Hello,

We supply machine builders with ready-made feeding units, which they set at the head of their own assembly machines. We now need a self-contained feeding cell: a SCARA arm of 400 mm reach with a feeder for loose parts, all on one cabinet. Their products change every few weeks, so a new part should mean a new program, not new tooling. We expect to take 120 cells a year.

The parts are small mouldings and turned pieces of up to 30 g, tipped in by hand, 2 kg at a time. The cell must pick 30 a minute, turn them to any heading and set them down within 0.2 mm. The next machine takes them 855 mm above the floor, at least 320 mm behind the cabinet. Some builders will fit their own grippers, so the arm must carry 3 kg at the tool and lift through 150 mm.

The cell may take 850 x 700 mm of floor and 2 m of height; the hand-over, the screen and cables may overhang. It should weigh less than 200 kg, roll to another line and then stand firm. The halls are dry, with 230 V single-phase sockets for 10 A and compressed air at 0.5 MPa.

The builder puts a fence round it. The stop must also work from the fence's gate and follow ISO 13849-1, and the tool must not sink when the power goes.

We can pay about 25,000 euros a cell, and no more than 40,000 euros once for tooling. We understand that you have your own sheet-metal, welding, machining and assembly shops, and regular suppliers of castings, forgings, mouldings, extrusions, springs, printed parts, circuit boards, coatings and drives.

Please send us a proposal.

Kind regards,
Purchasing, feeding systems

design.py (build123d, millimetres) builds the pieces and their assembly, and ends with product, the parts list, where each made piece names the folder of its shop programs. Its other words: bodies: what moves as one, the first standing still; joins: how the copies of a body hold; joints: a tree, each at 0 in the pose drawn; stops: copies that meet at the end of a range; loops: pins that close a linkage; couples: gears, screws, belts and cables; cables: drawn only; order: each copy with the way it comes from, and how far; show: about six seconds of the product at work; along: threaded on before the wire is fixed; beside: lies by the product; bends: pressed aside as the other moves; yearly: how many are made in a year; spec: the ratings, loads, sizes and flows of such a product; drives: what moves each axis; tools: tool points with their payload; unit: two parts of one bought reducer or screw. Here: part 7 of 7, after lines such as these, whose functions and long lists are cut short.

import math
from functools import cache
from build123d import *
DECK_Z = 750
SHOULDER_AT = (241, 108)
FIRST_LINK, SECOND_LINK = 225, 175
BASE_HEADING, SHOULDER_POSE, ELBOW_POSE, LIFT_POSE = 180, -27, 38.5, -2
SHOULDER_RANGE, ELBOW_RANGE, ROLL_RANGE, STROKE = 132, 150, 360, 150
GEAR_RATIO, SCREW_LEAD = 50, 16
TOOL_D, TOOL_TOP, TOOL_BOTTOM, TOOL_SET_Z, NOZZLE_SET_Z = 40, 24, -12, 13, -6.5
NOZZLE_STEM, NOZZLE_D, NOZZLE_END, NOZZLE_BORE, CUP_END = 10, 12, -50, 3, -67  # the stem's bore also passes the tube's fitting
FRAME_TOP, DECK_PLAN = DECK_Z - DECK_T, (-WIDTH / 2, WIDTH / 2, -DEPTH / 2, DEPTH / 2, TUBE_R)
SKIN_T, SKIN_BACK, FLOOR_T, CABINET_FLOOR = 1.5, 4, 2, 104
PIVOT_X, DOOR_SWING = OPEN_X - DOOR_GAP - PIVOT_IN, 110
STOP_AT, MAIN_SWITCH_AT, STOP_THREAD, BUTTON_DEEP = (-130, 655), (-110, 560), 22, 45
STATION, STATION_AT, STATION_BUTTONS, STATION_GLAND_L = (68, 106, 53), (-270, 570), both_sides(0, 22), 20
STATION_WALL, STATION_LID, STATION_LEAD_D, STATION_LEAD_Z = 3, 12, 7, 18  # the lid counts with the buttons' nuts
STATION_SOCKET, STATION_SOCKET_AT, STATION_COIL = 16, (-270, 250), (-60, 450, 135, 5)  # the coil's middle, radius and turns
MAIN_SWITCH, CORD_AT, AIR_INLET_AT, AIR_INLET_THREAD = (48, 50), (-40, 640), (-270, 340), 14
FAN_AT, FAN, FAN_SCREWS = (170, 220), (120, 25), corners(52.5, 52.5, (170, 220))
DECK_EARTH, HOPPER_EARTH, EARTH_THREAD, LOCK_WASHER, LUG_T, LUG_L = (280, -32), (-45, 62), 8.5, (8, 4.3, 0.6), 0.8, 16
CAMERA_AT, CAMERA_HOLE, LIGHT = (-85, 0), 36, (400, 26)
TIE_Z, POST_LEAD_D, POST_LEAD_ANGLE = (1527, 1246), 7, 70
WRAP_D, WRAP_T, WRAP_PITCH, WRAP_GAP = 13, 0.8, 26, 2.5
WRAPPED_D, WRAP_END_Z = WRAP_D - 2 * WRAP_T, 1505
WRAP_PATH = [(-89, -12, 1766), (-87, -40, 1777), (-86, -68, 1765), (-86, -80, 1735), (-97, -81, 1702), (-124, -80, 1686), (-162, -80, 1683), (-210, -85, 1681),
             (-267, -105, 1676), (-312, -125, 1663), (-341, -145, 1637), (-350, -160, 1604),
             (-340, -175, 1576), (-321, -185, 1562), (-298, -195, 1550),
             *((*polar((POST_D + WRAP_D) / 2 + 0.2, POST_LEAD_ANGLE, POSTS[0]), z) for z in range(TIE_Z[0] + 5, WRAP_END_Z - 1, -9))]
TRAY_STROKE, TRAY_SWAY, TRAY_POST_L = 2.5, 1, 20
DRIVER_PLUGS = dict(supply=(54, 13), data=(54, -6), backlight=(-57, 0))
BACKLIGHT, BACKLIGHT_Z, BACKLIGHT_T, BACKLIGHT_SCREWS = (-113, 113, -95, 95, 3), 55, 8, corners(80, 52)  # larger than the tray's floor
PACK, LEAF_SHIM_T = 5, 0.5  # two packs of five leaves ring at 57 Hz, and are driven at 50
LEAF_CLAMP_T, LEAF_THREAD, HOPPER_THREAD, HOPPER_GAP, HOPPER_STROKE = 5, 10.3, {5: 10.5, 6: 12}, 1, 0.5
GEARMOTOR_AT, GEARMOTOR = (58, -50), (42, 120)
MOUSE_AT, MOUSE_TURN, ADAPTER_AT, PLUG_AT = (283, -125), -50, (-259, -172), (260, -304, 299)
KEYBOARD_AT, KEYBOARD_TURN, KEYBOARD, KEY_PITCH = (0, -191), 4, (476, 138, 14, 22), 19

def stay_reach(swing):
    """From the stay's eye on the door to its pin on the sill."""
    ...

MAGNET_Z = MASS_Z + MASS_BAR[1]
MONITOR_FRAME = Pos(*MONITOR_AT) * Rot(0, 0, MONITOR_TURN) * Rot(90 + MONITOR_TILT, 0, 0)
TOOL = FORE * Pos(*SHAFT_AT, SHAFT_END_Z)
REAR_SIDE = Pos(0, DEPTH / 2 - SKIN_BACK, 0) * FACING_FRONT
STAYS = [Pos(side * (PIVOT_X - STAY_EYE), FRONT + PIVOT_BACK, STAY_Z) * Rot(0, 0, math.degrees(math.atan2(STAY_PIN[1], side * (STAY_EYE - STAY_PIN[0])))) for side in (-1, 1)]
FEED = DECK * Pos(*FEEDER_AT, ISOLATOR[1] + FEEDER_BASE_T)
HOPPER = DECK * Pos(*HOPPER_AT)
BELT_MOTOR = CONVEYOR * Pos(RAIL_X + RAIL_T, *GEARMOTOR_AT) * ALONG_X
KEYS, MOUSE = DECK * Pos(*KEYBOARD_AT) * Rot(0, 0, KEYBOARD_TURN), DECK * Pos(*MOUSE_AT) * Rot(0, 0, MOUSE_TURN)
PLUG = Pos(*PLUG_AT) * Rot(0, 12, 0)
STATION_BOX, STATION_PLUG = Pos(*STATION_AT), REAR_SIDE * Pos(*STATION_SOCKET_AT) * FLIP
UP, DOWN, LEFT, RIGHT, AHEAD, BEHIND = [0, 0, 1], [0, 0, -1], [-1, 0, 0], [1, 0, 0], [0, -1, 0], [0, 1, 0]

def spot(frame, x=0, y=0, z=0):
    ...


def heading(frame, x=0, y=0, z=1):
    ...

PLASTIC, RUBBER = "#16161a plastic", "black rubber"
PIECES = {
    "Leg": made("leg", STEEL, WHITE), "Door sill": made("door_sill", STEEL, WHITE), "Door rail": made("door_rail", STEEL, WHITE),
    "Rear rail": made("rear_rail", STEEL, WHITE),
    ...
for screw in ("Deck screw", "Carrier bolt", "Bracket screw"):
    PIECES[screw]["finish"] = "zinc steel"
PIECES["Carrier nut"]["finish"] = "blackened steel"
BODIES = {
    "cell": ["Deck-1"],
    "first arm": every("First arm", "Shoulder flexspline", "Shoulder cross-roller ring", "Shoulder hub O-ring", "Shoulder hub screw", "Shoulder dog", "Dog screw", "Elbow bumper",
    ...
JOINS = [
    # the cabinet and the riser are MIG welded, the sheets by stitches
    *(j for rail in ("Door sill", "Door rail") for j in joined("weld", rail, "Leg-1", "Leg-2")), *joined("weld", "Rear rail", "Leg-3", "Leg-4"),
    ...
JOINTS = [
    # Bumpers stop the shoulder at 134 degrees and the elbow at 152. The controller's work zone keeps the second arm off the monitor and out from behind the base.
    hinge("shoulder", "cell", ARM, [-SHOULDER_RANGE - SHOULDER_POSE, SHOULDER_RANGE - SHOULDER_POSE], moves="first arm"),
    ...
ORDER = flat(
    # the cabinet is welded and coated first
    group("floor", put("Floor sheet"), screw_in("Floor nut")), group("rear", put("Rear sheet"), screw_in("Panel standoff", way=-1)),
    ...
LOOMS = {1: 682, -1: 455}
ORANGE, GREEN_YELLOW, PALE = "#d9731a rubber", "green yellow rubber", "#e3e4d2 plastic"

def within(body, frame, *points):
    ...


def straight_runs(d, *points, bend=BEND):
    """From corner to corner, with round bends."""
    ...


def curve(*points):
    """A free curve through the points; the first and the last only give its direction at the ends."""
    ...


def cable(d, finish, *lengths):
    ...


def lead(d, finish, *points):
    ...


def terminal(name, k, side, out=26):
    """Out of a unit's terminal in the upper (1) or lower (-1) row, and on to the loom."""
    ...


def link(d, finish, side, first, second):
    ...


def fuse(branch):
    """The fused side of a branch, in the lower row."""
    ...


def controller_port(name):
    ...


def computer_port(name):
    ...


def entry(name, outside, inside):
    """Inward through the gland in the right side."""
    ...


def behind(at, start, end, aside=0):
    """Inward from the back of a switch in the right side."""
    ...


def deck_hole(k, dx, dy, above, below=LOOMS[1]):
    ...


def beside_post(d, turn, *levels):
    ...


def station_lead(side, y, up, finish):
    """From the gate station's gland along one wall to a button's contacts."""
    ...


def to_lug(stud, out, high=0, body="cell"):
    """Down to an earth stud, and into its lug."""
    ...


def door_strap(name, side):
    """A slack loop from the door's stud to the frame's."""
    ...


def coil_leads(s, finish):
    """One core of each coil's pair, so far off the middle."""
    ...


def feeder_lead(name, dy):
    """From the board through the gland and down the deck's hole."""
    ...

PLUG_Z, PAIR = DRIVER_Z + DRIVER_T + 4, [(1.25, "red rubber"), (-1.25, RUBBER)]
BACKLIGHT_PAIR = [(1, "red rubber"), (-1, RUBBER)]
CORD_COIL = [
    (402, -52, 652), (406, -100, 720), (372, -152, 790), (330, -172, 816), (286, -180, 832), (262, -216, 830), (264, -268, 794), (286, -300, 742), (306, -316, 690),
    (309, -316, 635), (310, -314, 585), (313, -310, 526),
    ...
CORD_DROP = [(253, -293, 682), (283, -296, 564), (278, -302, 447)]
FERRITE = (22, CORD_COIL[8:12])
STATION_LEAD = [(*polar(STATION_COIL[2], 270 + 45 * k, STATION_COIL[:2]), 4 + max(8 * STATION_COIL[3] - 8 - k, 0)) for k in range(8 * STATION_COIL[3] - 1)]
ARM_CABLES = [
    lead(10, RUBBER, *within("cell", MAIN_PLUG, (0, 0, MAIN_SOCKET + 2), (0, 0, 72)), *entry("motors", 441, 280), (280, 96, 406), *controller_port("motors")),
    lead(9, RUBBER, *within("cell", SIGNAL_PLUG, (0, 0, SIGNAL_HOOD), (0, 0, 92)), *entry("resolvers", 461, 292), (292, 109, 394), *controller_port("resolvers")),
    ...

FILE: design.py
CELL_CABLES = [
    # mains and earth
    cable(8, RUBBER, straight_runs(8, *behind(MAIN_SWITCH_AT, -MAIN_SWITCH[1], -104, -10), (240.5, *CORD_AT), (350, *CORD_AT)),
          curve((350, *CORD_AT), (374, *CORD_AT), (440, *CORD_AT)), curve((374, *CORD_AT), *CORD_COIL, *(("mains plug", p) for p in CORD_DROP),
              *within("mains plug", PLUG, (0, 0, 40), (0, 0, 0), (0, 0, -20)))),
    cable(FERRITE[0], RUBBER, curve(*FERRITE[1])),
    lead(6, RUBBER, *behind(MAIN_SWITCH_AT, -MAIN_SWITCH[1], -80, 10), (250, 60, LOOMS[1]), *terminal("Breaker", 3, 1)[::-1]),
    link(6, RUBBER, -1, ("Breaker", 3), ("Terminal block", 3)), link(6, RUBBER, 1, ("Terminal block", 1), ("Power supply", 5)),
    lead(5, RUBBER, *terminal("Terminal block", 0, -1), (-150, 40, LOOMS[-1] - 20), *controller_port("control")),
    link(6, RUBBER, -1, ("Terminal block", 4), ("Contactor-1", 3)), link(6, RUBBER, 1, ("Contactor-1", 4), ("Contactor-2", 3)),
    link(5, RUBBER, -1, ("Contactor-2", 3), ("Hopper controller", 5)), lead(6, RUBBER, *terminal("Contactor-2", 2, -1), (-250, 60, LOOMS[-1]), *controller_port("mains")),
    lead(3, GREEN_YELLOW, *terminal("Terminal block", 1, -1)[:2], *to_lug("panel", 27, 54)),
    lead(3, GREEN_YELLOW, *terminal("Terminal block", 4, 1), *to_lug("deck", 20, FRAME_TOP - LOOMS[1])),
    lead(3, GREEN_YELLOW, *terminal("Terminal block", 2, 1), *deck_hole(0, 7.3, 0, DECK_Z + HOPPER_EARTH[1])[::-1], *to_lug("hopper", 24)),
    lead(3, GREEN_YELLOW, *terminal("Terminal block", 5, -1), *to_lug("frame", 30, 80)), door_strap("left", -1), door_strap("right", 1),
    lead(3, GREEN_YELLOW, *terminal("Terminal block", 0, 1), *entry("earth", 386, 268)[::-1], (396, 56, 800), *to_lug("arm", 16, 28)),
    # 24 V: the 6 mm leads bear the supply's whole current, and every thinner one starts at a fuse
    link(6, "grey rubber", 1, ("Power supply", 1), ("Fuse terminals", 0)), link(6, "grey rubber", -1, ("Power supply", 4), ("Contactor-1", 0)),
    link(6, "grey rubber", 1, ("Contactor-1", 0), ("Contactor-2", 4)), link(6, "grey rubber", 1, ("Contactor-2", 0), ("Fuse terminals", 6)),
    *(link(4, "grey rubber", -1, fuse(branch), unit) for branch, unit in (
        ("safety", ("Safety relay", 0)), ("belt", ("Belt driver", 2)), ("light", ("Light dimmer", 2)), ("switch", ("Ethernet switch", 1)))),
    lead(4, "grey rubber", *terminal(*fuse("computer"), -1), (100, 90, LOOMS[-1] - 20), *computer_port("supply")),
    lead(4, "grey rubber", *terminal(*fuse("fan"), -1), (FAN_AT[0], 200, LOOMS[-1] - 60),
         *within("cell", REAR_SIDE, (FAN_AT[0], FAN_AT[1] + 120, 14), (FAN_AT[0], FAN_AT[1] + FAN[0] / 2, 14))),
    # the stop circuit and the controller's signals
    lead(4, "red rubber", *behind(STOP_AT, SKIN_T - BUTTON_DEEP, -90), (70, -20, LOOMS[1]), *terminal("Safety relay", 0, 1)[::-1]),
    lead(6, "red rubber", *within("cell", STATION_PLUG, (0, 0, -9), (0, 0, -190)), (-20, 70, 500), (30, 70, LOOMS[1]), *terminal("Safety relay", 1, 1)[::-1]),
    cable(STATION_LEAD_D, "grey rubber", curve(*within("cell", STATION_PLUG, (0, 0, 0), (0, 0, STATION_SOCKET + 2)), (-256, 334, 210), (-205, 330, 110), (-135, 315, 52), *STATION_LEAD,
                                  (-215, 425, 8), *within("cell", STATION_BOX, *((0, y - STATION[1] / 2, STATION_LEAD_Z) for y in (-35, -STATION_GLAND_L, STATION_WALL, 10))))),
    *(station_lead(side, y, *core) for side, (_, y) in zip((1, -1), STATION_BUTTONS) for core in PAIR),
    link(3, "red rubber", 1, ("Safety relay", 2), ("Contactor-1", 1)), link(3, "red rubber", -1, ("Safety relay", 2), ("Contactor-2", 4)),
    lead(4, "red rubber", *terminal("Safety relay", 1, -1), (-180, 20, LOOMS[-1] - 10), *controller_port("stop")),
    *(lead(4, "grey rubber", *terminal(unit, 0, -1), *controller_port(port)) for unit, port in (("Vacuum unit", "valves"), ("Belt driver", "belt"), ("Hopper controller", "hopper"))),
    lead(5, "blue rubber", *terminal("Ethernet switch", 0, -1), *controller_port("network")),
    lead(5, "blue rubber", *terminal("Ethernet switch", 2, -1), (-60, 90, 400), *computer_port("network")),
    # feeder, hopper and belt
    lead(5, RUBBER, *feeder_lead("supply", 2), (*terminal(*fuse("feeder"), -1)[2][:2], LOOMS[-1] - 30), *terminal(*fuse("feeder"), -1)[1::-1]),
    lead(4, RUBBER, *feeder_lead("data", -2.5), *computer_port("feeder")),
    *(coil for core in PAIR for coil in coil_leads(*core)),
    *(lead(1.4, finish, *within("cell", FEED, (DRIVER_PLUGS["backlight"][0], s, PLUG_Z - 1), (-68, s, PLUG_Z - 1), (-68, s, BACKLIGHT_Z))) for s, finish in BACKLIGHT_PAIR),
    lead(4, RUBBER, *within("cell", HOPPER, (6, 23, MAGNET_Z + 30), (6, 56, MAGNET_Z + 30), (-80, 56, MAGNET_Z + 30)), *deck_hole(0, 3, -5, 840),
         *terminal("Hopper controller", 1, 1)[::-1]),
    lead(4, RUBBER, *within("cell", BELT_MOTOR, (-GEARMOTOR[0] / 2, 0, -30), (-87, 0, -30)), (100, 140, 790), *deck_hole(0, 2, 5, 790), *terminal("Belt driver", 1, 1)[::-1]),
    # the camera's two leads in their spiral wrap, and the light's, tied to the front post
    cable(WRAPPED_D, RUBBER, curve((-90, -12, 1710), (-90, 0, 1738), *map(tuple, Spline(*WRAP_PATH).positions([k / 40 for k in range(41)])),
                                   *beside_post(WRAP_D, 0, WRAP_END_Z - 20))),
    lead(POST_LEAD_D, RUBBER, *beside_post(POST_LEAD_D, 0, WRAP_END_Z + 1, 930), *deck_hole(1, 0, 4, 800), *terminal("Ethernet switch", 0, 1, 30)[::-1]),
    lead(3, RUBBER, *beside_post(3, -15, WRAP_END_Z + 1, 960), (-259, -198, 850), (ADAPTER_AT[0], ADAPTER_AT[1] - 20, 810), (ADAPTER_AT[0], ADAPTER_AT[1] - 20, DECK_Z + 34)),
    lead(3, RUBBER, (ADAPTER_AT[0], ADAPTER_AT[1] + 20, DECK_Z + 34), (ADAPTER_AT[0], ADAPTER_AT[1] + 20, 800), *deck_hole(1, 5, -3, 800, 690), (-70, 40, 480),
         *terminal(*fuse("camera"), -1)[::-1]),
    cable(3, RUBBER, curve((-270, -150, 1583), (CAMERA_AT[0] - LIGHT[0] / 2 + 3, -150, 1583), (-312, -150, 1581), (-338, -150, 1568), (-346, -154, 1548),
                           (-336, -166, 1532), (-324, -180, 1540), (-307, -197, 1540), *beside_post(3, 25, 1531, 1520, 1508), *beside_post(3, 15, 1490, 1470)),
          straight_runs(3, *beside_post(3, 15, 1480, 900), *deck_hole(1, -5, -3, 790), *terminal("Light dimmer", 0, 1)[::-1])),
    # monitor, keyboard and mouse
    lead(6, RUBBER, *within("cell", MONITOR_FRAME, (64, -90, -32), (64, -130, -44)), (375, -170, 880), (396, 40, 720), *entry("monitor", 396, 250),
         *terminal("Terminal block", 5, 1)[::-1]),
    lead(5, RUBBER, *within("cell", MONITOR_FRAME, (80, -90, -32), (80, -130, -44)), (388, -170, 870), (406, 40, 712), *entry("video", 406, 264), *computer_port("video")),
    lead(3, RUBBER, *within("cell", KEYS, (150, KEYBOARD[1] / 2, 14), (150, KEYBOARD[1] / 2 + 18, 14)), (196, -90, 790), (290, -80, 788), (362, -70, 772),
         (386, 60, 650), *entry("keyboard", 386, 312), *computer_port("keyboard")),
    lead(3, RUBBER, *within("cell", MOUSE, (0, 50, 6), (0, 80, 6)), (362, -50, 756), (381, 70, 642), *entry("mouse", 381, 302), *computer_port("mouse")),
]


def reach(x, y):
    """Shoulder and elbow for the tool to stand over a place."""
    dx, dy = x - SHOULDER_AT[0], y - SHOULDER_AT[1]
    elbow = math.acos((dx * dx + dy * dy - FIRST_LINK**2 - SECOND_LINK**2) / (2 * FIRST_LINK * SECOND_LINK))
    shoulder = math.degrees(math.atan2(dy, dx) - math.atan2(SECOND_LINK * math.sin(elbow), FIRST_LINK + SECOND_LINK * math.cos(elbow))) % 360
    return {"shoulder": round(shoulder - BASE_HEADING - SHOULDER_POSE, 1), "elbow": round(math.degrees(elbow) - ELBOW_POSE, 1)}


# The arm picks from the middle 69 % of the tray: its left fifth lies beyond the 400 mm, and the chute overhangs its right edge. At each shake a side coil, in step
# with the upright ones, moves the parts from one end toward the middle, by some 20 mm a second. The arm passes behind the chute.
PICK, PLACE = -106, -97
SHOW = [{"move": move, "seconds": seconds} for move, seconds in (
    *(({"hopper": way * HOPPER_STROKE, "tray": way * TRAY_STROKE, "sway": way * TRAY_SWAY}, 0.1) for way in (1, -1, 0)),
    (reach(-25, 20) | {"roll": 120}, 0.7), ({"lift": PICK}, 0.35), ({"lift": -20}, 0.3), (reach(-75, 300) | {"roll": -180}, 0.8), ({"lift": PLACE}, 0.3),
    ({"lift": -20, "conveyor": 120}, 0.3),
    (reach(-120, -40) | {"roll": 200, "conveyor": 420}, 0.9), ({"lift": PICK}, 0.35), ({"lift": -20}, 0.3), (reach(-75, 240) | {"roll": 0}, 0.8), ({"lift": PLACE}, 0.3),
    ({"lift": 0, "conveyor": 540}, 0.3), ({"shoulder": 0, "elbow": 0, "conveyor": 720}, 0.4),
)]

product = {
    "name": "SCARA flexible feeding cell",
    "yearly": 120,
    "pieces": PIECES,
    "bodies": BODIES,
    "joins": JOINS,
    "joints": JOINTS,
    "stops": [
        {"joint": "lift", "at": -LIFT_POSE, "between": ["Damper-1", "Spline nut-1"]}, {"joint": "lift", "at": -STROKE - LIFT_POSE, "between": ["Thrust washer-1", "Nut pulley-1"]},
        {"joint": "left door", "at": 0, "between": ["Left door-1", "Mullion-1"]}, {"joint": "right door", "at": 0, "between": ["Right door-1", "Mullion-1"]},
        {"joint": "left door", "at": DOOR_SWING, "between": ["Door stay-1", "Stay pin-1"]}, {"joint": "right door", "at": DOOR_SWING, "between": ["Door stay-2", "Stay pin-2"]},
    ],
    "loops": [{"between": [f"{side} stay", "cell"], "type": "slot", "at": spot(stay, stay_reach(0)), "axis": UP, "along": heading(stay, 1, 0, 0)}
              for side, stay in zip(("left", "right"), STAYS)],
    "couples": [
        {"follows": "shoulder rotor", "drive": "shoulder", "ratio": -GEAR_RATIO, "between": ["Shoulder wave generator-1", "Shoulder flexspline-1"], "unit": True},
        {"follows": "elbow rotor", "drive": "elbow", "ratio": GEAR_RATIO, "between": ["Elbow wave generator-1", "Elbow flexspline-1"], "unit": True},
        # the ball nut also turns one for one with the roll, so that the shaft keeps its height; only the lift's share is coupled
        {"follows": "ball nut", "drive": "lift", "ratio": -360 / SCREW_LEAD, "between": ["Ball nut-1", "Spline shaft-1"], "unit": True},
        {"follows": "lift rotor", "drive": "ball nut", "between": ["Motor pulley-1", "Nut pulley-1"], "belt": "Lift belt-1"},
        {"follows": "idler", "drive": "roll", "between": ["Wide pulley-1", "Spline pulley-1"], "belt": "Second roll belt-1"},
        {"follows": "roll rotor", "drive": "idler", "between": ["Small pulley-1", "Idler pulley-1"], "belt": "First roll belt-1"},
        {"follows": "tail roller", "drive": "conveyor", "between": ["Tail roller-1", "Drive roller-1"], "belt": "Conveyor belt-1"},
        {"follows": "belt motor", "drive": "conveyor", "between": ["Motor pulley-3", "Motor pulley-2"], "belt": "Drive belt-1"},
    ],
    "bends": [pair for k in (1, 2) for pair in ([f"Leaf spring-{k}", "Hopper top bar-1"], [f"Leaf spring-{k + 2 * PACK - 2}", f"Leaf clamp-{k + 2}"])]
    + [[f"Tray mount-{k}", other] for k in range(1, 5) for other in (f"Tray mount foot-{k}", f"Tray mount cap-{k}", "Shaker frame-1")],
    # Shoulder and elbow: motor x 50 x 0.8. Roll: motor x 7.2 x 0.92. Lift: motor x 44 / 36 on a lead of 16 mm x 0.85.
    # Tray: coils of 32 ohms give 12 N each at 24 V. Its 1.4 kg ring on the mounts at 44 Hz, where the four upright coils swing it by 1.8 mm, and parts hop 11 mm.
    # Sway: 1 mm and 100 mm/s near its own resonance of 15 Hz; 0.1 mm and 29 mm/s at 44 Hz. Hopper: 0.5 mm at 50 Hz.
    "drives": [
        {"joint": "shoulder", "by": ["Shoulder stator-1", "Shoulder rotor-1"], "rated": 25, "peak": 75, "speed": 600},
        {"joint": "elbow", "by": ["Elbow stator-1", "Elbow rotor-1"], "rated": 12.5, "peak": 34, "speed": 650},
        {"joint": "lift", "by": ["Lift stator-1", "Lift rotor-1"], "rated": 130, "peak": 380, "speed": 1100, "brake": True, "with": "roll"},
        {"joint": "roll", "by": ["Roll stator-1", "Roll rotor-1"], "rated": 2.1, "peak": 6.2, "speed": 2600, "brake": True},
        {"joint": "conveyor", "by": ["Gear motor-1", "Gear motor shaft-1"], "rated": 1.9, "peak": 3, "speed": 600},
        {"joint": "tray", "by": ["Coil magnet-1", "Voice coil-1"], "rated": 40, "peak": 48, "speed": 500, "with": "sway"},
        {"joint": "sway", "by": ["Side magnet-1", "Side coil-1"], "rated": 10, "peak": 12, "speed": 100, "with": "tray"},
        {"joint": "hopper", "by": ["Hopper magnet-1", "Hopper armature-1"], "rated": 30, "peak": 60, "speed": 155},
    ],
    # The arm carries 3 kg at its tool holder. The 8 mm cup that is fitted pulls 2.6 N, and grips sideways by a friction of 0.5. With a factor of 2 it keeps hold
    # of 5 g at full speed (108 m/s2), and of its rated 30 g at 16 m/s2: the controller limits the tool's acceleration by the part's mass in each program.
    # With 3 kg at the tool holder it keeps to 9 m/s2, for the shoulder's rated torque.
    "tools": [{"on": "Tool holder-1", "at": spot(TOOL, z=TOOL_BOTTOM), "payload_kg": 3}, {"on": "Suction cup-1", "at": spot(TOOL, z=CUP_END), "payload_kg": 0.03}],
    # Supply: 230 V, 10 A through the plug, the cord's gland, the main switch and the two-pole breaker to the terminals. Earth goes on to studs of their own on the
    #   panel, the frame, the deck, the hopper and the arm's base, by a strap to each door, and by the motor socket and the conduit to the second arm.
    #   230 V: 1.6 A to the 24 V supply, 0.2 A to the monitor and 0.3 A to the robot controller's control supply; through two poles of both contactors, in series,
    #   4.1 A to its servo drivers and 0.3 A to the hopper controller.
    #   24 V, 15 A, on 1.5 mm2 to the fuse terminals. Six are bridged to the supply: computer 2.5 A (fuse 4 A), light 1.7 A (2.5 A), safety relay and contactors
    #   0.5 A (2 A), switch and fan 0.15 A (1 A each), all on 0.5 mm2, and the camera's 12 V adapter 0.2 A (1 A) on 0.25 mm2. Two are fed through the contactors'
    #   third poles: belt 1.5 A (4 A) on 0.5 mm2, and feeder 5 A (6.3 A) on 0.75 mm2.
    # Arm: the controller's four servo drivers (200 V; shoulder 1.6 A rated and 4.8 A peak on 0.5 mm2, the others 0.9 and 2.7 A on 0.25 mm2), its 24 V output of 0.5 A for both brakes
    #   and a 0.75 mm2 earth feed the motor cable, 15 cores on the round socket; its four resolver and three origin inputs take the signal cable, 29 cores on the D-sub.
    #   The shoulder's leads branch off in the base; the rest runs through the conduit to the elbow, roll and lift motors, their resolvers, two sensors and the brakes.
    #   Shoulder, elbow and roll find their origins at the sensors, the lift against its upper stop; the controller's batteries keep the count of turns.
    # Stop: either button's two contacts open the safety relay. The controller brakes the axes at once, and 0.5 s later both contactors drop: servo drivers, hopper, tray
    #   and belt lose their power, and the brakes hold the shaft. The control supply, and with it the vacuum, stays on. The relay closes again only at a press of the
    #   reset button, and if the mirror contacts show both contactors open. The cell has no guard of its own. The gate station is fixed outside the fence round it,
    #   in view of the arm and out of reach from within (ISO 13849-1, 5.2.2), and takes the two channels of the gate's switch in series with its stop. Its lead
    #   brings both channels and the reset to the socket in the rear sheet; unplugged, it leaves the relay open. The cabinet's stop serves whoever is inside.
    # Feeder: its board takes 24 V and RS-485 from the computer, and drives six voice coils (0.75 A each, on JST XH plugs) and the backlight (0.5 A, on a JST PH plug).
    # Hopper magnet: hopper controller. Belt motor and its Hall sensors: belt driver. The robot controller starts and stops both. Light: dimmer. Camera: Ethernet switch.
    "cables": ARM_CABLES + CELL_CABLES,
    "beside": ["Gate station-1"],
    "order": ORDER,
    "show": SHOW,
    "spec": {
        "grams": 160000, "size": [None, None, 1785], "volts": 230, "watts": 1500,
        "loads": [{"on": "Tool holder-1", "newtons": 30, "way": DOWN}, {"on": "Tray-1", "newtons": 5, "way": DOWN}, {"on": "Chute-1", "newtons": 20, "way": DOWN}],
        "flows": [{"of": "air", "bar": 0.8, "in": spot(TOOL, z=CUP_END + 2), "out": spot(TOOL, z=2), "bore": 2}],  # a vacuum of 0.8 bar
    },
}
